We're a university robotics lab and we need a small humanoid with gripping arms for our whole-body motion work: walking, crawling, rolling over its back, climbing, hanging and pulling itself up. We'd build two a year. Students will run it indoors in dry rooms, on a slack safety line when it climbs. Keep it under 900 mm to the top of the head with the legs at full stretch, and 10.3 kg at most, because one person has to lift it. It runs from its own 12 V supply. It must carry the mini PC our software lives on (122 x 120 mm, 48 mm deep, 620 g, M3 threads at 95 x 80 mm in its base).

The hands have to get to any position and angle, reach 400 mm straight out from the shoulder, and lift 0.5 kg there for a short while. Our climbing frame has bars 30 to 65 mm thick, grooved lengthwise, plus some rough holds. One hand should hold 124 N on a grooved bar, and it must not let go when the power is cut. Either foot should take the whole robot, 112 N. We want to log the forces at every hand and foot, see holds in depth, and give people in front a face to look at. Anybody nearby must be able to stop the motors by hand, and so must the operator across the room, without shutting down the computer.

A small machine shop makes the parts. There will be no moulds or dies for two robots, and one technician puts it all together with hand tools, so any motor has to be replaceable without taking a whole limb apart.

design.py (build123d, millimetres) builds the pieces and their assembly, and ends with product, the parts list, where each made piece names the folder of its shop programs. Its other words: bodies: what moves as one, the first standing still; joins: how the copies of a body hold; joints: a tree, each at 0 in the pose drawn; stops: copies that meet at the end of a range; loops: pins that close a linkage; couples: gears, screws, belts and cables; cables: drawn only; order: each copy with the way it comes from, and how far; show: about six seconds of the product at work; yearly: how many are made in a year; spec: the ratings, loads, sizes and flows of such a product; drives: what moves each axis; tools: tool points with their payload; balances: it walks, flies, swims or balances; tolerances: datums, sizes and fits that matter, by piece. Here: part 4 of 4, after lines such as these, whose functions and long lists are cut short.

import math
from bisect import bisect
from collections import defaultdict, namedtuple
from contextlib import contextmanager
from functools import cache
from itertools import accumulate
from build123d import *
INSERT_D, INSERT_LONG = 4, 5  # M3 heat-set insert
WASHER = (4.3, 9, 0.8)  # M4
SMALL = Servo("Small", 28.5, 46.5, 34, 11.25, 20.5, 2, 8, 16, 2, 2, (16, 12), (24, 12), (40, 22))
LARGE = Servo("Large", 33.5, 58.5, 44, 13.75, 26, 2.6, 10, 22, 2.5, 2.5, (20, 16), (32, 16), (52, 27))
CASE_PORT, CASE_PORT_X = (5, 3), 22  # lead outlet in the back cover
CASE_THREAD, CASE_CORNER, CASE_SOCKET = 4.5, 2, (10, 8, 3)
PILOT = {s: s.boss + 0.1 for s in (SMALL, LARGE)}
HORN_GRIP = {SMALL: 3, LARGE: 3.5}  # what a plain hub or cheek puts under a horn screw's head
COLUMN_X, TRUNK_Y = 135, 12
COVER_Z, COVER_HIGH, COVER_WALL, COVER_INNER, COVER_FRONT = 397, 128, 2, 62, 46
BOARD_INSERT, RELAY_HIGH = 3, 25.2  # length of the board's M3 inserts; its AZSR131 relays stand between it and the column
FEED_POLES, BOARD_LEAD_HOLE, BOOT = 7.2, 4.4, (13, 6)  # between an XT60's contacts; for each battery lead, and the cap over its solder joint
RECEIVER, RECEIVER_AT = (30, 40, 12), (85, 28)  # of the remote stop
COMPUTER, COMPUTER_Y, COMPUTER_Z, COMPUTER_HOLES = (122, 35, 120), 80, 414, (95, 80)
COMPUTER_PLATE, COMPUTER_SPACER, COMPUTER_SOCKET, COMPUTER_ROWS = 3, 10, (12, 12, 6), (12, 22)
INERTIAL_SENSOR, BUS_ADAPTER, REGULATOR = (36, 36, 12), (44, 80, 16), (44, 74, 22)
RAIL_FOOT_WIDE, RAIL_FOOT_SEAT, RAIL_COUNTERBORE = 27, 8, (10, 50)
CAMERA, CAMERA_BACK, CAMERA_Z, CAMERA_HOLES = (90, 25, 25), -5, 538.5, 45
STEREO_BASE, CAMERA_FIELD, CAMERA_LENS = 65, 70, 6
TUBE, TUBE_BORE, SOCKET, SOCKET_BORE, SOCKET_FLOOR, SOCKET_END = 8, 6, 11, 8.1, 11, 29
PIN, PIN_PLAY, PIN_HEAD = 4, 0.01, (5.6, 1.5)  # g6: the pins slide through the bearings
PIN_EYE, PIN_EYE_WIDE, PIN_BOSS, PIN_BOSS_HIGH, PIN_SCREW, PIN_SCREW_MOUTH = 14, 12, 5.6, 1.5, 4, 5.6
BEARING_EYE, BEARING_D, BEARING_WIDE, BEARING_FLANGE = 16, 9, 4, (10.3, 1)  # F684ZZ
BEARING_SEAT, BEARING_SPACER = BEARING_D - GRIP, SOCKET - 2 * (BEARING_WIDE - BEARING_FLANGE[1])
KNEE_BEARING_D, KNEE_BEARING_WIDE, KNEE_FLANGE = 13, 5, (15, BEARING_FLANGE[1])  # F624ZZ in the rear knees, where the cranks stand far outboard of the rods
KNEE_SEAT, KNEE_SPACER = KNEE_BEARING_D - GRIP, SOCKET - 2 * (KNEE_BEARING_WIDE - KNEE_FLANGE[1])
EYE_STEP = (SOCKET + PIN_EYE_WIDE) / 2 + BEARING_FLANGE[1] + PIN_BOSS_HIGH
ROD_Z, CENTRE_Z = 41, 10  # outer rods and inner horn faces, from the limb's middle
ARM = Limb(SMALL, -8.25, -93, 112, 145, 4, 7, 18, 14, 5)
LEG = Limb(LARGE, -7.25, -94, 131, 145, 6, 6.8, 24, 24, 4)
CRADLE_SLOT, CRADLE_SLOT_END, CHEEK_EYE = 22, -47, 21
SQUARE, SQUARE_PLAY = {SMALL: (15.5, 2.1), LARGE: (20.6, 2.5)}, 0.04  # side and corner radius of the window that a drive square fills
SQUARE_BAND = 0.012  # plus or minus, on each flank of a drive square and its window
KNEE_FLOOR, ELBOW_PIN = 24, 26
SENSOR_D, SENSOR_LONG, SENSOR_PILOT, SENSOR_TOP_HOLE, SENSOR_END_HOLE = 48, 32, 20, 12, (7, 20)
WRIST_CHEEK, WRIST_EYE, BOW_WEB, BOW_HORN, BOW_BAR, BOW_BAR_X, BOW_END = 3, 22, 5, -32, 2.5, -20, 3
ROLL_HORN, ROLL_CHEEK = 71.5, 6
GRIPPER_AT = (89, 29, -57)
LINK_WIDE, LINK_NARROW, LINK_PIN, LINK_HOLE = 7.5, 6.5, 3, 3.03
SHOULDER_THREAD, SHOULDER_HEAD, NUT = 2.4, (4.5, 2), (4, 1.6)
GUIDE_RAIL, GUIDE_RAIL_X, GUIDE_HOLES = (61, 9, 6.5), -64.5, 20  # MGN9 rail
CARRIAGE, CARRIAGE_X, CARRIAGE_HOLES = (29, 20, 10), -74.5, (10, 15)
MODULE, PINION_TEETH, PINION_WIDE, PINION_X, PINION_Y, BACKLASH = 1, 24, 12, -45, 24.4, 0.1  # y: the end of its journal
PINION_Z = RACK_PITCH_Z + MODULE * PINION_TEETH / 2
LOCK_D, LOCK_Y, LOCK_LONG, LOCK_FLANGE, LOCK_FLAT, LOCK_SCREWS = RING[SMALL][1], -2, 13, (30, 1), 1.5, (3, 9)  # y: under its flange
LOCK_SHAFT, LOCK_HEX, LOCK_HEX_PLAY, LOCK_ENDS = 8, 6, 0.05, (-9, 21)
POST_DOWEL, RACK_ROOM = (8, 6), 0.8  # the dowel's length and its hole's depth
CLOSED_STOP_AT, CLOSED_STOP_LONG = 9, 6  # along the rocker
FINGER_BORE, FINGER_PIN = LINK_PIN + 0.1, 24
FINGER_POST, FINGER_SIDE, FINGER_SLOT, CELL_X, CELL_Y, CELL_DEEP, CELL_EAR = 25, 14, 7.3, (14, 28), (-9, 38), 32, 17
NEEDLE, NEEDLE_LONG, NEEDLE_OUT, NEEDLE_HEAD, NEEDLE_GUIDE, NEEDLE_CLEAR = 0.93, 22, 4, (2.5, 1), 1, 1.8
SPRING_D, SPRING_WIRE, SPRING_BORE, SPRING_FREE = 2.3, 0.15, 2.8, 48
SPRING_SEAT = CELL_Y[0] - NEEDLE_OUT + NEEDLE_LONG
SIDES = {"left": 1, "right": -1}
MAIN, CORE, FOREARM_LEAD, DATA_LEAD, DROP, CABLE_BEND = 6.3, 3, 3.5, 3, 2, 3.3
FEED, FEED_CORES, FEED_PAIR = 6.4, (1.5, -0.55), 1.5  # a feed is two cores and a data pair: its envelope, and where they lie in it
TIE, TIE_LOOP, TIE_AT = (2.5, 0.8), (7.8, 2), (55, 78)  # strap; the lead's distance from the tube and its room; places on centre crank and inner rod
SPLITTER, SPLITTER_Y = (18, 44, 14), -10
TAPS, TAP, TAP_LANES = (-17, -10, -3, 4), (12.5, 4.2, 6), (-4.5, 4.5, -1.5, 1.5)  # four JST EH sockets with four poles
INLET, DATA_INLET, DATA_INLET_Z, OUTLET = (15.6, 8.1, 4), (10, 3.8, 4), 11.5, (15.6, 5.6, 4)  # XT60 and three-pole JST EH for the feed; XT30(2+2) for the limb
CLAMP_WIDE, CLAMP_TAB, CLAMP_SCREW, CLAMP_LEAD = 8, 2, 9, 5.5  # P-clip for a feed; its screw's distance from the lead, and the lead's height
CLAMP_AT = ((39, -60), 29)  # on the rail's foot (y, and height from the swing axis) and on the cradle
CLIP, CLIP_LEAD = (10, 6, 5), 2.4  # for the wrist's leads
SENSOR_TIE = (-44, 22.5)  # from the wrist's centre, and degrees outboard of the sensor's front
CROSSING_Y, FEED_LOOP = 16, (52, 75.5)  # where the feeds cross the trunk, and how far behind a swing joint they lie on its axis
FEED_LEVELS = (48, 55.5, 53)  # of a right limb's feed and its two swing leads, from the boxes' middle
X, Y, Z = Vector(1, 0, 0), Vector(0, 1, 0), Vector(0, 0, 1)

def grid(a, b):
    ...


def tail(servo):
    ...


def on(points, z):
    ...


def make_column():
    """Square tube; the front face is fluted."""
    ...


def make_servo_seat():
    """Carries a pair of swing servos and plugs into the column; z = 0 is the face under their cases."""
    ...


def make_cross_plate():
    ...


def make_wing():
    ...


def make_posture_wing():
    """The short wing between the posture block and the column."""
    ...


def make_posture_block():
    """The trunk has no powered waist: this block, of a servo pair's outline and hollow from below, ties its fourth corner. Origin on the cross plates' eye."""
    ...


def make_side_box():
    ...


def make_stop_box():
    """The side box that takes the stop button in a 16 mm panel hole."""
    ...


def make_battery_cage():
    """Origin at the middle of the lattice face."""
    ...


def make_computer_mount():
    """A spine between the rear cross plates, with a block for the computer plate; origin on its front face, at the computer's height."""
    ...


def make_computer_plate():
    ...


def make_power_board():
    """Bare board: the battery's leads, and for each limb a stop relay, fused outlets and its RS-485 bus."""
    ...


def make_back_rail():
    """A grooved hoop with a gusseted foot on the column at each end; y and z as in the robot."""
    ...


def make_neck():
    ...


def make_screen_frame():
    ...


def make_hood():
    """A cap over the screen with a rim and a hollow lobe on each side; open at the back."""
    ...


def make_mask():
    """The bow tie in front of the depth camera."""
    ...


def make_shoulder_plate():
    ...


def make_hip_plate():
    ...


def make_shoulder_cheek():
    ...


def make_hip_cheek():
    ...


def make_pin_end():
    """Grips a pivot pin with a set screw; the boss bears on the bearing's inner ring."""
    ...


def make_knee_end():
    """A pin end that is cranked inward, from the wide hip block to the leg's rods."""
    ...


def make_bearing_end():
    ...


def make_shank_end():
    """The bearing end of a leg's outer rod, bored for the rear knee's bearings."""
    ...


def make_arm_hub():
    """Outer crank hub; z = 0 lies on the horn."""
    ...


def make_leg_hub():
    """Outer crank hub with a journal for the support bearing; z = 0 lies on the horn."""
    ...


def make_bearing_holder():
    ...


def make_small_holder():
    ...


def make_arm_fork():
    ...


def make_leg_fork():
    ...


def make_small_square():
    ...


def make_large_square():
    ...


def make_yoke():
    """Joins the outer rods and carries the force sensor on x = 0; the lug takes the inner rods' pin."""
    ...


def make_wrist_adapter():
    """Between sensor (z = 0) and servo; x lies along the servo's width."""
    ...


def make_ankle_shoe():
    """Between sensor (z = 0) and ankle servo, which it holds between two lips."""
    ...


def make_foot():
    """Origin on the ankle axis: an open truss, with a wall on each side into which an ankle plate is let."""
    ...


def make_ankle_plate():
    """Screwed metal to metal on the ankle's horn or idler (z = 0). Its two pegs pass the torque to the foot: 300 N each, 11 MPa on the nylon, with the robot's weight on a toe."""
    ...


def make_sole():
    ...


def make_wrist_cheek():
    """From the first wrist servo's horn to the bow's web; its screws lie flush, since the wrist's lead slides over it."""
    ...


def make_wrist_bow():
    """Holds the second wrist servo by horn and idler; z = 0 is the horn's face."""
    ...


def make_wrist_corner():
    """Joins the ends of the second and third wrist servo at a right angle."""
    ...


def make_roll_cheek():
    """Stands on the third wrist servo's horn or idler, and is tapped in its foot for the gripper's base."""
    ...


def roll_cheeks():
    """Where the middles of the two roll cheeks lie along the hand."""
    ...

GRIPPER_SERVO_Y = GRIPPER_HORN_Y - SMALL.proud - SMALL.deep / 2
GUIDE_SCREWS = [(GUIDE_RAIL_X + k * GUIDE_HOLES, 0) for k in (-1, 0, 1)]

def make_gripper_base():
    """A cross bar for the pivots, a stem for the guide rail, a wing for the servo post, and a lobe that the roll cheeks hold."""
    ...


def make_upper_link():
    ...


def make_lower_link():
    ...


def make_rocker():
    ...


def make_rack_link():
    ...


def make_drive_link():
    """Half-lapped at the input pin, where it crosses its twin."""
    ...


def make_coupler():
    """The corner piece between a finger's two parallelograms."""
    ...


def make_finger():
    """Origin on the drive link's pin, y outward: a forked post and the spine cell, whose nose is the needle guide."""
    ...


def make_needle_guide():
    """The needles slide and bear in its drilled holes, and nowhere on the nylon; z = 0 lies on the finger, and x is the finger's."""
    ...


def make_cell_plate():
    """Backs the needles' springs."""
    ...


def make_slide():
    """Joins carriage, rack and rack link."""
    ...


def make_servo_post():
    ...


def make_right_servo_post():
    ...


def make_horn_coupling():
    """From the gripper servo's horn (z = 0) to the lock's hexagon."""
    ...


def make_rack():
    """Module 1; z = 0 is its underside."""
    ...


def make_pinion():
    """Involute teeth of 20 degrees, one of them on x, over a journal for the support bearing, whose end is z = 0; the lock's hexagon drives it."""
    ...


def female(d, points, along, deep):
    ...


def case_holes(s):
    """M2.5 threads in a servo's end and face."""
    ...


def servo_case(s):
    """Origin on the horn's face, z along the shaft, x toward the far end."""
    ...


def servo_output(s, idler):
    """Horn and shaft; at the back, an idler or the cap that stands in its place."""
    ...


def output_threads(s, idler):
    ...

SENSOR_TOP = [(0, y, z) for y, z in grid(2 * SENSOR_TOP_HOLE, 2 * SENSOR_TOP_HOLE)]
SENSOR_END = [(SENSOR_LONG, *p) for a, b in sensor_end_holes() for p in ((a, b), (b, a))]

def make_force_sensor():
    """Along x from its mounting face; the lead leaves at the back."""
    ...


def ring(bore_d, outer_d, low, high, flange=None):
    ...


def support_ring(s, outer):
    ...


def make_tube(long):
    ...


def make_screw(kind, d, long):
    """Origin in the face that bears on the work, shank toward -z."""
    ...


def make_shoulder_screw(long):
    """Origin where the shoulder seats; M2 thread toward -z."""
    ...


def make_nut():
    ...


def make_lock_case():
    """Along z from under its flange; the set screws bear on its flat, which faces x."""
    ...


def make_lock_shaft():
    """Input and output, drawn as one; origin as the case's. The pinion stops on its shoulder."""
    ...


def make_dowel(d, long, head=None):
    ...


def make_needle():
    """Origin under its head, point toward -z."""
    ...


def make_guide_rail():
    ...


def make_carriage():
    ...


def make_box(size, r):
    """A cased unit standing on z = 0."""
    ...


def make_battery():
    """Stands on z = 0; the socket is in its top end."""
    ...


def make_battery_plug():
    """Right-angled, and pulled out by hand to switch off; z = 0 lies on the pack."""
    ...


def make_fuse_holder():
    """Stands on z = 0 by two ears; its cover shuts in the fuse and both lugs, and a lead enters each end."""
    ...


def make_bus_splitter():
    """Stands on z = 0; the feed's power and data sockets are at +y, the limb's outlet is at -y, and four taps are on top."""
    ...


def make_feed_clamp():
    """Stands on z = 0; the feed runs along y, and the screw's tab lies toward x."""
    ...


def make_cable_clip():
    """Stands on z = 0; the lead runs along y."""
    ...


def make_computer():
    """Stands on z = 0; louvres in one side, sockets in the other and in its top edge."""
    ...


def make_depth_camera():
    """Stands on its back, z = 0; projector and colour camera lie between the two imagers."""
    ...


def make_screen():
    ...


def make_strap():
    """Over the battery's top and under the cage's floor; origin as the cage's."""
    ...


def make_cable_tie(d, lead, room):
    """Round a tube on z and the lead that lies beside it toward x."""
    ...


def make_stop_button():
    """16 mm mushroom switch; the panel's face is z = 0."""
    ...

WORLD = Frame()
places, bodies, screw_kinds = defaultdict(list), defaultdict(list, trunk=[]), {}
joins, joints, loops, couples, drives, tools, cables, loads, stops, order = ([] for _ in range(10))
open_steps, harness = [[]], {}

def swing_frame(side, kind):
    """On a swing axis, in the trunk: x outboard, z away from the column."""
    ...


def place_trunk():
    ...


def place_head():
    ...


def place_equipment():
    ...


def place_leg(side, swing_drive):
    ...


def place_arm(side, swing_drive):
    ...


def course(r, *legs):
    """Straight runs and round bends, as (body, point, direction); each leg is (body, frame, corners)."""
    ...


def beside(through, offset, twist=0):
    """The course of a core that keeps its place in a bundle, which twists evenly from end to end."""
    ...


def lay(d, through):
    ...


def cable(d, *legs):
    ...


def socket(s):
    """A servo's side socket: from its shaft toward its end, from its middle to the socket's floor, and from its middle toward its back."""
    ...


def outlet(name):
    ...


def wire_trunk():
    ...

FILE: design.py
def wire_limb(side, kind, limb):
    """The feed loops onto the swing axis between two clamps, where it only twists; the lead down the limb goes on round the centre crank's pivots, where it only unwinds."""
    name, s = f"{side} {kind}", limb.servo
    root, middle, inner, yoke = harness[name]
    cradle_body, shank, axis = f"{name} cradle", f"{name} yoke", swing_frame(side, kind)
    deck, rear, (near, far), (y, z) = limb.crank_x + tail(s) + limb.plate, limb.front_y + s.wide, FEED_LOOP, CLAMP_AT[0]
    under, held, reach = deck + CLAMP_LEAD, -RAIL_FOOT_WIDE / 2 - CLAMP_LEAD, SPLITTER[1] / 2 - OUTLET[2]

    def from_board(use, x, y, level):
        """To the start of the way along the column; the right limbs' leads cross the trunk, and end that at a level clear of the converter, above it for an arm and below it for a leg."""
        start = outlet(f"{name} {use}")
        high = start.Z if side == "left" else COVER_Z + axis.z.Z * level
        crossing = [Vector(start.X, CROSSING_Y, start.Z), Vector(-70, CROSSING_Y, high)] * (side == "right")
        return [start, *crossing, Vector(axis.at(X * x).X, y, high)]

    bundle = course(CABLE_BEND * CORE + FEED_CORES[0], (cradle_body, root, [(under, CLAMP_AT[1] - CLAMP_WIDE / 2, 0), (under, near, 0), (0, near, 0)]),
                    ("trunk", axis, [(0, far, 0), (-32, far, 6), (held, y, z + 22), (held, y, z - 12)]),
                    ("trunk", WORLD, from_board("feed", outlet("left arm feed").X - COLUMN_X, y, FEED_LEVELS[0])[::-1]))[:-1]
    twist = (beside(bundle, root.x)[-1][1] - bundle[-1][1]).get_signed_angle(axis.z, -Y)  # brings the pair to the side of its socket
    cores = {pole: beside(bundle, root.way((FEED_CORES[1], 0, pole * FEED_CORES[0])), twist) for pole in (-1, 1)}
    for pin, pole in zip((-1, 1), sorted(cores, key=lambda pole: cores[pole][-1][1].X)):
        inlet = root.at((under + FEED_CORES[1], SPLITTER_Y + reach, pole * FEED_POLES / 2))
        lay(CORE, [(cradle_body, inlet, root.y), *cores[pole], ("trunk", outlet(f"{name} feed") + X * (pin * FEED_POLES / 2), -Y)])
    lay(DROP, [(cradle_body, root.at((deck + DATA_INLET_Z, SPLITTER_Y + reach, 0)), root.y), *beside(bundle, root.x * FEED_PAIR, twist), ("trunk", outlet(f"{name} data"), -Y)])
    along, floor, _ = socket(SMALL)
    for way, use, level in zip((-1, 1), ("front swing", "rear swing"), FEED_LEVELS[1:]):
        x = -24 + way * (DROP / 2 + 0.1)
        cable(DROP, ("trunk", WORLD, from_board(use, x, 32.5, level)), ("trunk", axis, [(x, 32.5, -50), (x + 2, way * 7, -34), (-22, way * 7, -along), (-floor, way * 7, -along)]))
    along, floor, back = socket(s)
    top, face, port = deck + SPLITTER[2], CENTRE_Z + s.proud + CASE_PORT[1], limb.crank_x + CASE_PORT_X
    for k, (y, lane) in enumerate(zip(TAPS, TAP_LANES)):
        way, riser = math.copysign(1, lane), [(x, SPLITTER_Y + y, lane) for x in (top - TAP[2], top + 7)]
        if k < 2:  # centre servos
            y, z = rear + floor + 7.5, way * (CENTRE_Z + s.proud + s.deep / 2 + back)
            onward = [(top + 7, y, z), (limb.crank_x + along, y, z), (limb.crank_x + along, rear + floor, z)]
        else:
            z = way * (face - 7)
            onward = [(top + 7, SPLITTER_Y - SPLITTER[1] / 2, lane), (under + 4, CRADLE_SLOT_END - 4, z), (under, limb.front_y, z), (port, limb.front_y, z), (port, limb.front_y, way * face)]
        cable(DROP, (cradle_body, root, riser + onward))
    wrap, bow = 12.5, 14  # the lead's distance from the crank's axis and from its pivot
    knee = bow * math.tan(math.radians(middle.x.get_angle(inner.x) / 4))
    if limb is ARM:
        port = SENSOR_LONG + limb.adapter + tail(s) - CASE_PORT_X
        last = [(port, 26, 0), (port, s.deep / 2 - CASE_PORT[1], 0)]
    else:
        port = SENSOR_LONG + limb.adapter + tail(s) - along
        last = [(port, 31, back), (port, floor, back)]
    cable(FOREARM_LEAD, (cradle_body, root, [(under, SPLITTER_Y - reach, 0), (under, rear + wrap - 4, 0), (limb.crank_x - wrap, rear + wrap, 0), (limb.crank_x - wrap, rear - wrap, 0)]),
          (f"{name} centre crank", middle, [(26, -13, 0), (48, -TIE_LOOP[0], 0), (limb.crank - 34, -TIE_LOOP[0], 0), (limb.crank + knee, -bow, 0)]),
          (f"{name} inner rods", inner, [(-knee, -bow, 0), (20, -bow, 0), (45, 7.5, 0), (66, 7.5, EYE_STEP), (limb.inner - 30, 9.5, EYE_STEP)]),
          (shank, yoke, [(-21, -12, EYE_STEP), (-12, 31, 10), *last]))
    cable(DROP, (shank, yoke, [(10, SENSOR_D / 2 + 4, 0), (10, 37.5, 0), *[(24, 33, -2), (36, 26, -3)] * (limb is ARM), Vector(last[0]) - Z * 2.8, Vector(last[1]) - Z * 2.8 if limb is LEG else Vector(last[1]) + Vector(1, 0, 1)]))


def wire_wrist(side):
    """The leads are spliced on behind each servo's plug, and keep to the front, since the gripper sweeps the back. The first crosses the pitch axis in a slack bight
    flat on the front cheek and the yaw axis under the bow; the gripper's comes onto the roll axis from ahead of the horn, where it only twists."""
    centre, bow, corner, hand, tie, (on_cheek, on_bow) = harness[side]
    shank, bow_body, corner_body = f"{side} arm yoke", f"{side} wrist bow", f"{side} wrist corner"
    along, floor, back = socket(SMALL)
    hug = SENSOR_D / 2 + CLIP_LEAD
    yaw_port = Vector(CASE_PORT_X, 0, BOW_HORN - SMALL.proud - SMALL.deep + CASE_PORT[1])
    roll_port = Vector(ROLL_HORN - SMALL.proud - SMALL.deep / 2 - back, -floor, -along)
    low, r = BOW_HORN - SMALL.deep - 2 * SMALL.proud - BOW_END - CLIP_LEAD - 1, CABLE_BEND * DATA_LEAD
    lay(DATA_LEAD, course(r, (shank, centre, [(-CASE_PORT_X, SMALL.deep / 2 - CASE_PORT[1], 0), (-CASE_PORT_X, 25, 0), (-46, 22, 19), (-60, 0, 31)]),
                          (shank, tie, [(hug, -14, -16), (hug, 0, -16), (hug, 0, -SENSOR_TIE[0])]),
                          (bow_body, on_cheek, [(0, -14, CLIP_LEAD), (0, 22, CLIP_LEAD)]), (bow_body, on_bow, [(0, -18, CLIP_LEAD), (0, CLIP[1] / 2, CLIP_LEAD)]))
        + course(r, (corner_body, corner, [(CASE_PORT_X - r - 1, 0, low), (CASE_PORT_X, 0, low), yaw_port])))
    cable(DATA_LEAD, (corner_body, corner, [yaw_port, (CASE_PORT_X, 0, low), (roll_port.X, -22, low), (roll_port.X, -22, roll_port.Z), roll_port]))
    held, port = roll_cheeks()[0] + ROLL_CHEEK / 2 + CLIP_LEAD, Vector(PINION_X - CASE_PORT_X, GRIPPER_SERVO_Y - SMALL.deep / 2 + CASE_PORT[1], PINION_Z)
    cable(DROP, (corner_body, corner, [roll_port + X * 2.6, (roll_port.X + 2.6, -19, roll_port.Z), (held + 19, -19, -15), (held + 19, 0, 0)]),
          (f"{side} hand", hand, [(held, 0, 0), (held, 34, 0)]), (f"{side} hand", hand.sub(GRIPPER_AT, X, Y), [port - Y * 16, port]))


swing_drives = place_trunk()
place_head()
place_equipment()
for robot_side in SIDES:
    place_leg(robot_side, swing_drives[robot_side, "leg"])
    place_arm(robot_side, swing_drives[robot_side, "arm"])
    wire_limb(robot_side, "leg", LEG)
    wire_limb(robot_side, "arm", ARM)
    wire_wrist(robot_side)
wire_trunk()
order += open_steps.pop()


def copies(piece, shape):
    return [place * shape for place in places[piece]]


def screw_copies(piece):
    return copies(piece, make_screw(*screw_kinds[piece][:3]))


if __name__ == "__main__":
    assembly = Compound(children=[
        *copies("Column", make_column()),  # Column
        *copies("Servo seat", make_servo_seat()),  # Servo seat
        *copies("Small servo", servo_case(SMALL)),  # Small servo
        *copies("Small horn", servo_output(SMALL, False)),  # Small horn
        *copies("Small holder", make_small_holder()),  # Small holder
        *copies("Horn bearing outer", support_ring(SMALL, True)),  # Horn bearing outer
        *copies("Horn bearing inner", support_ring(SMALL, False)),  # Horn bearing inner
        *copies("Wing", make_wing()),  # Wing
        *copies("Posture wing", make_posture_wing()),  # Posture wing
        *copies("Posture block", make_posture_block()),  # Posture block
        *copies("Cross plate", make_cross_plate()),  # Cross plate
        *copies("Neck", make_neck()),  # Neck
        *copies("Insert", ring(3, INSERT_D, -INSERT_LONG, 0)),  # Insert
        *copies("Depth camera", make_depth_camera()),  # Depth camera
        *copies("Screen frame", make_screen_frame()),  # Screen frame
        *copies("Screen", make_screen()),  # Screen
        *copies("Hood", make_hood()),  # Hood
        *copies("Mask", make_mask()),  # Mask
        *copies("Computer mount", make_computer_mount()),  # Computer mount
        *copies("Inertial sensor", make_box(INERTIAL_SENSOR, 2)),  # Inertial sensor
        *copies("Computer plate", make_computer_plate()),  # Computer plate
        *copies("Spacer", ring(3.2, 6, 0, COMPUTER_SPACER)),  # Spacer
        *copies("Computer", make_computer()),  # Computer
        *copies("Battery cage", make_battery_cage()),  # Battery cage
        *copies("Battery", make_battery()),  # Battery
        *copies("Battery plug", make_battery_plug()),  # Battery plug
        *copies("Main fuse", make_fuse_holder()),  # Main fuse
        *copies("Battery strap", make_strap()),  # Battery strap
        *copies("Side box", make_side_box()),  # Side box
        *copies("Board insert", ring(3, INSERT_D, -BOARD_INSERT, 0)),  # Board insert
        *copies("Power board", make_power_board()),  # Power board
        *copies("Terminal boot", ring(MAIN, BOOT[0], 0, BOOT[1])),  # Terminal boot
        *copies("Bus adapter", make_box(BUS_ADAPTER, 3)),  # Bus adapter
        *copies("Regulator", make_box(REGULATOR, 3)),  # Regulator
        *copies("Stop box", make_stop_box()),  # Stop box
        *copies("Stop button", make_stop_button()),  # Stop button
        *copies("Stop button nut", ring(16, 21, 0, 3)),  # Stop button nut
        *copies("Stop receiver", make_box(RECEIVER, 2)),  # Stop receiver
        *copies("Back rail", make_back_rail()),  # Back rail
        *copies("Washer", ring(*WASHER[:2], 0, WASHER[2])),  # Washer
        *copies("Cable clip", make_cable_clip()),  # Cable clip
        *copies("Feed clamp", make_feed_clamp()),  # Feed clamp
        *copies("Hip cheek", make_hip_cheek()),  # Hip cheek
        *copies("Hip plate", make_hip_plate()),  # Hip plate
        *copies("Bus splitter", make_bus_splitter()),  # Bus splitter
        *copies("Large servo", servo_case(LARGE)),  # Large servo
        *copies("Large horn", servo_output(LARGE, False)),  # Large horn
        *copies("Leg fork", make_leg_fork()),  # Leg fork
        *copies("Large square", make_large_square()),  # Large square
        *copies("Tube 96.75", make_tube(96.75)),  # Tube 96.75
        *copies("Bearing end", make_bearing_end()),  # Bearing end
        *copies("Pivot bearing outer", ring(PIN_BOSS + 0.4, BEARING_D, -BEARING_WIDE, 0, BEARING_FLANGE)),  # Pivot bearing outer
        *copies("Pivot bearing inner", ring(PIN, PIN_BOSS + 0.3, -BEARING_WIDE, 0)),  # Pivot bearing inner
        *copies("Bearing spacer", ring(PIN + 0.1, PIN_BOSS, -BEARING_SPACER / 2, BEARING_SPACER / 2)),  # Bearing spacer
        *copies("Bearing holder", make_bearing_holder()),  # Bearing holder
        *copies("Crank bearing outer", support_ring(LARGE, True)),  # Crank bearing outer
        *copies("Crank bearing inner", support_ring(LARGE, False)),  # Crank bearing inner
        *copies("Leg hub", make_leg_hub()),  # Leg hub
        *copies("Tube 83", make_tube(83)),  # Tube 83
        *copies("Knee end", make_knee_end()),  # Knee end
        *copies("Yoke", make_yoke()),  # Yoke
        *copies("Tube 114", make_tube(114)),  # Tube 114
        *copies("Shank end", make_shank_end()),  # Shank end
        *copies("Knee bearing outer", ring(PIN_BOSS + 1.2, KNEE_BEARING_D, -KNEE_BEARING_WIDE, 0, KNEE_FLANGE)),  # Knee bearing outer
        *copies("Knee bearing inner", ring(PIN, PIN_BOSS + 1.1, -KNEE_BEARING_WIDE, 0)),  # Knee bearing inner
        *copies("Knee spacer", ring(PIN + 0.1, PIN_BOSS, -KNEE_SPACER / 2, KNEE_SPACER / 2)),  # Knee spacer
        *copies("Tube 123", make_tube(123)),  # Tube 123
        *copies("Pin end", make_pin_end()),  # Pin end
        *copies("Pivot pin", make_dowel(PIN - PIN_PLAY, 2 * EYE_STEP + PIN_EYE_WIDE)),  # Pivot pin
        *copies("Force sensor", make_force_sensor()),  # Force sensor
        *copies("Elbow pin", make_dowel(PIN - PIN_PLAY, ELBOW_PIN, PIN_HEAD)),  # Elbow pin
        *copies("Cable tie", make_cable_tie(TUBE, *TIE_LOOP)),  # Cable tie
        *copies("Sensor tie", make_cable_tie(SENSOR_D, SENSOR_D / 2 + CLIP_LEAD, DATA_LEAD / 2 + 0.1)),  # Sensor tie
        *copies("Ankle shoe", make_ankle_shoe()),  # Ankle shoe
        *copies("Large horn and idler", servo_output(LARGE, True)),  # Large horn and idler
        *copies("Foot", make_foot()),  # Foot
        *copies("Ankle plate", make_ankle_plate()),  # Ankle plate
        *copies("Sole", make_sole()),  # Sole
        *copies("Shoulder cheek", make_shoulder_cheek()),  # Shoulder cheek
        *copies("Shoulder plate", make_shoulder_plate()),  # Shoulder plate
        *copies("Arm fork", make_arm_fork()),  # Arm fork
        *copies("Small square", make_small_square()),  # Small square
        *copies("Tube 80.5", make_tube(80.5)),  # Tube 80.5
        *copies("Arm hub", make_arm_hub()),  # Arm hub

        *copies("Wrist adapter", make_wrist_adapter()),  # Wrist adapter
        *copies("Small horn and idler", servo_output(SMALL, True)),  # Small horn and idler
        *copies("Roll cheek", make_roll_cheek()),  # Roll cheek
        *copies("Wrist corner", make_wrist_corner()),  # Wrist corner
        *copies("Wrist bow", make_wrist_bow()),  # Wrist bow
        *copies("Wrist cheek", make_wrist_cheek()),  # Wrist cheek
        *copies("Gripper base", make_gripper_base()),  # Gripper base
        *copies("Guide rail", make_guide_rail()),  # Guide rail
        *copies("Carriage", make_carriage()),  # Carriage
        *copies("Upper link", make_upper_link()),  # Upper link
        *copies("Shoulder screw 3", make_shoulder_screw(3)),  # Shoulder screw 3
        *copies("Coupler", make_coupler()),  # Coupler
        *copies("Lower link", make_lower_link()),  # Lower link
        *copies("Shoulder screw 10", make_shoulder_screw(10)),  # Shoulder screw 10
        *copies("Nut", make_nut()),  # Nut
        *copies("Stop pin", make_dowel(LINK_PIN, CLOSED_STOP_LONG)),  # Stop pin
        *copies("Rocker", make_rocker()),  # Rocker
        *copies("Drive link", make_drive_link()),  # Drive link
        *copies("Shoulder screw 4", make_shoulder_screw(4)),  # Shoulder screw 4
        *copies("Finger", make_finger()),  # Finger
        *copies("Needle guide", make_needle_guide()),  # Needle guide
        *copies("Needle", make_needle()),  # Needle
        *copies("Needle spring", ring(SPRING_D - 2 * SPRING_WIRE, SPRING_D, 0, CELL_Y[1] - SPRING_SEAT - NEEDLE_HEAD[1])),  # Needle spring
        *copies("Cell plate", make_cell_plate()),  # Cell plate
        *copies("Finger pin 24", make_dowel(LINK_PIN, FINGER_PIN)),  # Finger pin 24
        *copies("Rack link", make_rack_link()),  # Rack link
        *copies("Slide", make_slide()),  # Slide
        *copies("Rack", make_rack()),  # Rack
        *copies("Pinion", make_pinion()),  # Pinion
        *copies("Servo post", make_servo_post()),  # Servo post
        *copies("Right servo post", make_right_servo_post()),  # Right servo post
        *copies("Post dowel", make_dowel(LINK_PIN, POST_DOWEL[0])),  # Post dowel
        *copies("Grip lock", make_lock_case()),  # Grip lock
        *copies("Grip lock shaft", make_lock_shaft()),  # Grip lock shaft
        *copies("Horn coupling", make_horn_coupling()),  # Horn coupling
        *screw_copies("Button screw M2.5x10"),  # Button screw M2.5x10
        *screw_copies("Button screw M2.5x5"),  # Button screw M2.5x5
        *screw_copies("Button screw M2.5x6"),  # Button screw M2.5x6
        *screw_copies("Button screw M3x5"),  # Button screw M3x5
        *screw_copies("Button screw M3x6"),  # Button screw M3x6
        *screw_copies("Button screw M4x8"),  # Button screw M4x8
        *screw_copies("Cap screw M2.5x10"),  # Cap screw M2.5x10
        *screw_copies("Cap screw M2.5x6"),  # Cap screw M2.5x6
        *screw_copies("Cap screw M2.5x8"),  # Cap screw M2.5x8
        *screw_copies("Cap screw M2x5"),  # Cap screw M2x5
        *screw_copies("Cap screw M2x6"),  # Cap screw M2x6
        *screw_copies("Cap screw M2x8"),  # Cap screw M2x8
        *screw_copies("Cap screw M3x12"),  # Cap screw M3x12
        *screw_copies("Cap screw M3x14"),  # Cap screw M3x14
        *screw_copies("Cap screw M3x18"),  # Cap screw M3x18
        *screw_copies("Cap screw M3x8"),  # Cap screw M3x8
        *screw_copies("Cap screw M4x20"),  # Cap screw M4x20
        *screw_copies("Flush screw M2.5x10"),  # Flush screw M2.5x10
        *screw_copies("Flush screw M2.5x8"),  # Flush screw M2.5x8
        *screw_copies("Flush screw M2x5"),  # Flush screw M2x5
        *screw_copies("Flush screw M2x8"),  # Flush screw M2x8
        *screw_copies("Set screw M2x2"),  # Set screw M2x2
        *screw_copies("Set screw M3x4"),  # Set screw M3x4
        *screw_copies("Tapping screw 2.2x9.5"),  # Tapping screw 2.2x9.5
        *screw_copies("Tapping screw 2.9x13"),  # Tapping screw 2.9x13
        *screw_copies("Tapping screw 2.9x16"),  # Tapping screw 2.9x16
        *screw_copies("Tapping screw 2.9x9.5"),  # Tapping screw 2.9x9.5
    ])

ALUMINIUM, STRONG, SATIN, GREY = "aluminium 6061-T6", "aluminium 7075-T6", "aluminium", "#a3a5a8 plastic"
MADE = {
    (ALUMINIUM, SATIN): ["Column", "Servo seat", "Cross plate", "Computer plate", "Pin end", "Knee end", "Bearing end", "Bearing holder", "Small holder", "Wrist adapter", "Ankle shoe",
                         "Wrist cheek", "Wrist corner", "Roll cheek", "Cell plate", "Slide", "Servo post", "Right servo post", "Posture block"],
    (STRONG, SATIN): ["Shoulder plate", "Hip plate", "Shoulder cheek", "Hip cheek", "Arm hub", "Leg hub", "Arm fork", "Leg fork", "Yoke", "Wrist bow", "Gripper base",
                      "Upper link", "Lower link", "Rocker", "Rack link", "Drive link", "Coupler", "Rack", "Pinion", "Horn coupling", "Needle guide", "Small square", "Large square", "Ankle plate"],
    ("aluminium 5052-H32", SATIN): ["Wing", "Posture wing"],
    ("PA12", GREY): ["Side box", "Stop box", "Battery cage", "Computer mount", "Back rail", "Neck", "Screen frame", "Hood", "Mask", "Foot", "Finger"],
    ("rubber", "grey rubber"): ["Sole"],
    ("FR4", "green"): ["Power board"],
}


LOCK = f"two-way roller lock (torque diode), {LOCK_D} mm, 4 N m, self-locking, with {LOCK_HEX} mm hexagon shafts"


def bought(name, grams, finish=GREY, material="aluminium", **more):
    return {"bought": name, "grams": grams, "finish": finish, "material": material, **more}


def servo_pieces(s, name, grams):
    threads = [t for points, along in case_holes(s) for t in female(2.5, points, along, CASE_THREAD + 0.7)]
    return {f"{s.name} servo": bought(name, grams - 8, "#96989b paint", threads=threads),
            f"{s.name} horn": bought(name, 8, SATIN, threads=output_threads(s, False)),
            f"{s.name} horn and idler": bought(name, 12, SATIN, threads=output_threads(s, True))}


pieces = {name: {"folder": name.lower().replace(" ", "_"), "material": material, "finish": finish} for (material, finish), names in MADE.items() for name in names}
pieces["Shank end"] = pieces["Bearing end"] | {"folder": "shank_end"}
pieces |= {name: {"bought": kind[3], "finish": "blackened steel" if kind[0] == "ISO4026" else "stainless steel"} for name, kind in screw_kinds.items()}
pieces |= servo_pieces(SMALL, "smart servo XM430-W350, 12 V, 353:1, 4.1 Nm, with encoder and driver", 82)
pieces |= servo_pieces(LARGE, "smart servo XM540-W270, 12 V, 272:1, 10.6 Nm, with encoder and driver", 165)
pieces |= {name: bought(f"roll-wrapped carbon fibre tube 8 x 6, {name[5:]} long", round(0.034 * float(name[5:]), 1), material="carbon fibre") for name in places if name.startswith("Tube")}
pieces |= {name: bought(f"shoulder screw 3 x {name[15:]}, M2, class 12.9, with locking patch", 0.4, "steel", "steel", threads=[{"male": True, "d": 2, "pitch": 0.4, "from": [0, 0, 0], "to": [0, 0, -SHOULDER_THREAD]}])
           for name in places if name.startswith("Shoulder screw")}
pieces |= {
    "Pivot bearing outer": bought("flanged ball bearing F684ZZ 4x9x4", 0.8, "steel", "steel"),
    "Pivot bearing inner": bought("flanged ball bearing F684ZZ 4x9x4", 0.3, "steel", "steel"),
    "Bearing spacer": bought(f"inner-ring spacer for 4 mm bearings, {BEARING_SPACER} long", 0.4, "steel", "steel"),
    "Knee bearing outer": bought("flanged ball bearing F624ZZ 4x13x5", 2.7, "steel", "steel"),
    "Knee bearing inner": bought("flanged ball bearing F624ZZ 4x13x5", 0.8, "steel", "steel"),
    "Knee spacer": bought(f"inner-ring spacer for 4 mm bearings, {KNEE_SPACER} long", 0.3, "steel", "steel"),
    "Crank bearing outer": bought("thin-section ball bearing ET3227 27x32x4", 2.6, "steel", "steel"),
    "Crank bearing inner": bought("thin-section ball bearing ET3227 27x32x4", 2, "steel", "steel"),
    "Horn bearing outer": bought("thin-section ball bearing 6704ZZ 20x27x4", 3.2, "steel", "steel"),
    "Horn bearing inner": bought("thin-section ball bearing 6704ZZ 20x27x4", 2.5, "steel", "steel"),
    "Pivot pin": bought("hardened and ground pivot pin 4 g6 x 40", 3.9, "steel", "steel"),
    "Elbow pin": bought(f"hardened and ground pivot pin with head, 4 g6 x {ELBOW_PIN}", 2.8, "steel", "steel"),
    "Finger pin 24": {"bought": f"ISO2338 {LINK_PIN}x{FINGER_PIN}"},
    "Nut": {"bought": "ISO4032 M2", "finish": "stainless steel"},
    "Washer": {"bought": "ISO7089 M4", "finish": "stainless steel"},
    "Cable clip": bought("adhesive cable clip for 2 to 3 mm", 0.2, material="plastic"),
    "Feed clamp": bought(f"nylon P-clip {FEED} mm for an M3 screw", 0.6, material="plastic"),
    "Post dowel": {"bought": f"ISO2338 {LINK_PIN}x{POST_DOWEL[0]}"},
    "Grip lock": bought(LOCK, 36, "steel", "steel"),
    "Grip lock shaft": bought(LOCK, 10, "steel", "steel"),
    "Sensor tie": bought("cable tie 2.5 x 200 mm", 0.4, material="plastic", flexible=True),
    "Stop pin": {"bought": f"ISO2338 {LINK_PIN}x{CLOSED_STOP_LONG}"},
    "Cable tie": bought("cable tie 2.5 mm", 0.1, material="plastic", flexible=True),
    "Insert": {"bought": "INSERT M3x5"},
    "Board insert": {"bought": f"INSERT M3x{BOARD_INSERT}"},
    "Spacer": bought("round spacer 3.2 x 6 x 10", 0.5, SATIN),
    "Needle": bought("hardened needle 0.93 x 22 with 2.5 head", 0.13, "steel", "steel"),
    "Needle spring": bought(f"compression spring {SPRING_WIRE} x {SPRING_D}, free length {SPRING_FREE}, 0.005 N/mm", 0.05, "steel", "spring steel"),
    "Guide rail": bought("miniature linear guide MGN9C, 61 long, tapped from below", 23, "steel", "steel", threads=female(4, [(x - GUIDE_RAIL_X, 0, 0) for x, _ in GUIDE_SCREWS], Z, 5)),
    "Carriage": bought("miniature linear guide MGN9C, 61 long, tapped from below", 16, "steel", "steel", threads=female(3, on(grid(*CARRIAGE_HOLES), CARRIAGE[2]), -Z, 3)),
    "Force sensor": bought("six-axis force and torque sensor, 48 mm, 12 V, RS-485", 120, SATIN, threads=female(3, SENSOR_TOP, X, 6) + female(2.5, SENSOR_END, -X, 6)),
    "Battery": bought("lithium-polymer battery 11.1 V 9 Ah, 120 A for 10 s, with AS150U socket, protection board and thermistor", 600, "#77797c plastic", "plastic"),
    "Battery plug": bought("anti-spark plug AS150U, 70 A steady, 150 A peak, right-angled", 22, material="plastic"),
    "Main fuse": bought("MIDI fuse 70 A 32 V in a covered holder", 35, "#55575a plastic", "plastic"),
    "Terminal boot": bought(f"silicone terminal boot for a {MAIN} mm lead", 0.7, "grey rubber", "silicone"),
    "Stop receiver": bought("radio stop receiver 12 V, whose 3 A contact opens when the hand transmitter is pressed or lost", 20, material="plastic"),
    "Battery strap": bought("hook-and-loop strap 12 mm", 3, "#77797c plastic", "fabric", flexible=True),
    "Computer": bought("cased mini computer 19 V 45 W with fan", 620, "#6d6f72 paint", threads=female(3, on(grid(*COMPUTER_HOLES), 0), Z, 6)),
    "Regulator": bought("DC-DC converter 12 V to 19 V 5 A", 110, SATIN),
    "Bus adapter": bought("USB hub with four terminated RS-485 ports, 5 V", 60, material="plastic"),
    "Bus splitter": bought("fused hub for 12 V 30 A and RS-485: XT60 and three-pole JST EH inlets, four four-pole JST EH taps at 5 A, one four-pole XT30(2+2) outlet at 10 A", 18, material="plastic"),
    "Inertial sensor": bought("inertial sensor, 5 V USB", 20, SATIN),
    "Depth camera": bought(f"stereo depth camera, {STEREO_BASE} mm base, {CAMERA_FIELD} degree field, 5 V USB", 72, "#55575a paint", threads=female(3, [(side * CAMERA_HOLES / 2, 0, 0) for side in (-1, 1)], Z, 4)),
    "Screen": bought("flexible OLED display 6 inch, 5 V", 25, "#8a8c90 plastic", "plastic"),
    "Stop button": bought("latching mushroom stop switch 16 mm, 24 V 3 A", 18, "red plastic", "plastic", threads=[{"male": True, "d": 16, "pitch": 1, "from": [0, 0, 0], "to": [0, 0, -8]}]),
    "Stop button nut": bought("ring nut M16x1", 2, material="plastic", threads=[{"male": False, "d": 16, "pitch": 1, "from": [0, 0, 0], "to": [0, 0, 3]}]),
}


def flanks(s, side, seat, z):
    """A drive square's or its window's four flanks at height z, held close to the pilot in the face that seats on the horn."""
    return {"datums": [[(PILOT[s] + side) / 4, 0, seat], [PILOT[s] / 2, 0, seat + HORN_GRIP[s] / 2]],
            "features": [{"at": [x * side / 2, y * side / 2, z], "place": SQUARE_BAND} for x, y in ((1, 0), (0, 1), (-1, 0), (0, -1))]}


tolerances = {f"{s.name} square": flanks(s, SQUARE[s][0] - SQUARE_PLAY, 0, HORN_GRIP[s] / 2) for s in (SMALL, LARGE)}
tolerances |= {name: flanks(s, SQUARE[s][0], -CENTRE_Z, CENTRE_Z - HORN_GRIP[s] / 2) for name, s in (("Arm fork", SMALL), ("Leg fork", LARGE))}


def stride(side, outer, centre, shank, swing=0):
    return {f"{side} leg swing": swing, f"{side} leg outer crank": outer, f"{side} leg centre crank": centre, f"{side} ankle": -shank}


def arms(*angles):
    axes = ("arm swing", "arm outer crank", "arm centre crank", "wrist pitch", "wrist yaw", "wrist roll", "gripper")
    return {f"{side} {axis}": angle for side in SIDES for axis, angle in zip(axes, angles)}


product = {
    "name": "Walking, rolling and climbing robot",
    "yearly": 2,
    "pieces": pieces,
    "bodies": dict(bodies),
    # Screws in metal are set with removable threadlocker; the gripper's pins and the support bearings' outer rings, with retaining compound; tubes, with slow epoxy.
    "joins": joins,
    "tolerances": tolerances,
    "joints": joints,
    "stops": stops,
    "loops": loops,
    "couples": couples,
    "drives": drives,
    "tools": tools,
    "balances": True,
    # 12 V drive rail: battery 11.1 V, 120 A > AS150U plug on its top (150 A peak), which is the main switch and frees the socket for the charger > 70 A main fuse in the plus lead >
    #   2 x 8 AWG, soldered into the power board under boots > a 35 A relay and a 30 A fuse for each limb. Both stop buttons and the radio stop lie in series with the four coils, behind a 1 A fuse.
    #   Arm: 2 swing, 4 linkage, 3 wrist and 1 gripper servo, 2.3 A each at stall: 23 A. Leg: 2 swing servos at 2.3 A, 4 linkage and 1 ankle servo at 4.4 A: 26.6 A.
    #   All four and the computer: 104 A, which the main fuse carries for over a minute. Each swing servo has its own four-pole socket and 3 A fuse on the board.
    #   A limb's feed is two 2.5 mm2 cores between XT60 plugs and a screened data pair between three-pole plugs; it ends in a hub on the cradle. There each linkage servo has a
    #   four-pole tap fused at 5 A, and the lead down the limb (2 x 0.75 mm2 PTFE and a pair) a four-pole outlet fused at 10 A. Ankle or wrist servos, gripper servo and force sensor
    #   are spliced to that lead, so no servo's plug carries another's current. Each servo holds its driver and encoder.
    # RS-485, one bus for each limb: bus adapter > a five-pole lead for the arms and one for the legs > power board > swing servos' sockets and the feed's pair > hub > taps and outlet.
    # 19 V rail: battery > main fuse > 7.5 A fuse > converter (5 A) > computer; it stays on at a stop.
    # 5 V rail: computer's USB (3 A) > camera, screen and bus adapter > inertial sensor.
    # Duty: the servos have no brakes, so a stop lets the limbs sag, but the locks keep the grippers shut; it climbs on a slack safety line. It rests with its arms down and its legs straighter
    #   (outer cranks -49, centre cranks 24 degrees: 3.5 of the rated 4.2 N m). The crouch, a raised arm, a payload and a pull-up lie between rated and peak,
    #   for 30 s at most. It lifts a payload only out to the side, with the crank axes upright. It hangs with the wrist pitched to -22 degrees, in line with the load; it shuffles in short, quick steps, and never stands on one leg.
    # The battery's leads and the feeds are drawn core by core. The other leads carry both poles and their data pair in one sleeve or ribbon, and are drawn at its thickness
    "cables": cables,
    "order": order,
    "show": [
        {"move": {**stride("left", 4, -21, -14), **stride("right", 5, 12, 11), **arms(0, -20, -20, 0, 0, 0, 0)}, "seconds": 0.25},
        {"move": {**stride("left", 5, 12, 11), **stride("right", 4, -21, -14), **arms(15, 10, -10, -15, 0, 0, 0)}, "seconds": 0.3},
        {"move": {**stride("left", 0, 0, 0, 8), **stride("right", 0, 0, 0, -8), **arms(35, -60, -60, -27, 30, 0, -20)}, "seconds": 1},
        {"move": {**stride("left", 0, 0, 0), **stride("right", 0, 0, 0), **arms(105, -10, -10, -27, 0, 90, 115)}, "seconds": 1.2},
        {"move": arms(105, -10, -10, -49, 0, 90, 15), "seconds": 0.6},
        {"move": arms(90, 20, -35, -49, 0, 90, 15), "seconds": 0.7},
        {"move": arms(0, 0, 0, 0, 0, 0, 0), "seconds": 1.2},
    ],
    "spec": {"grams": 10300, "volts": 12, "loads": loads},
}
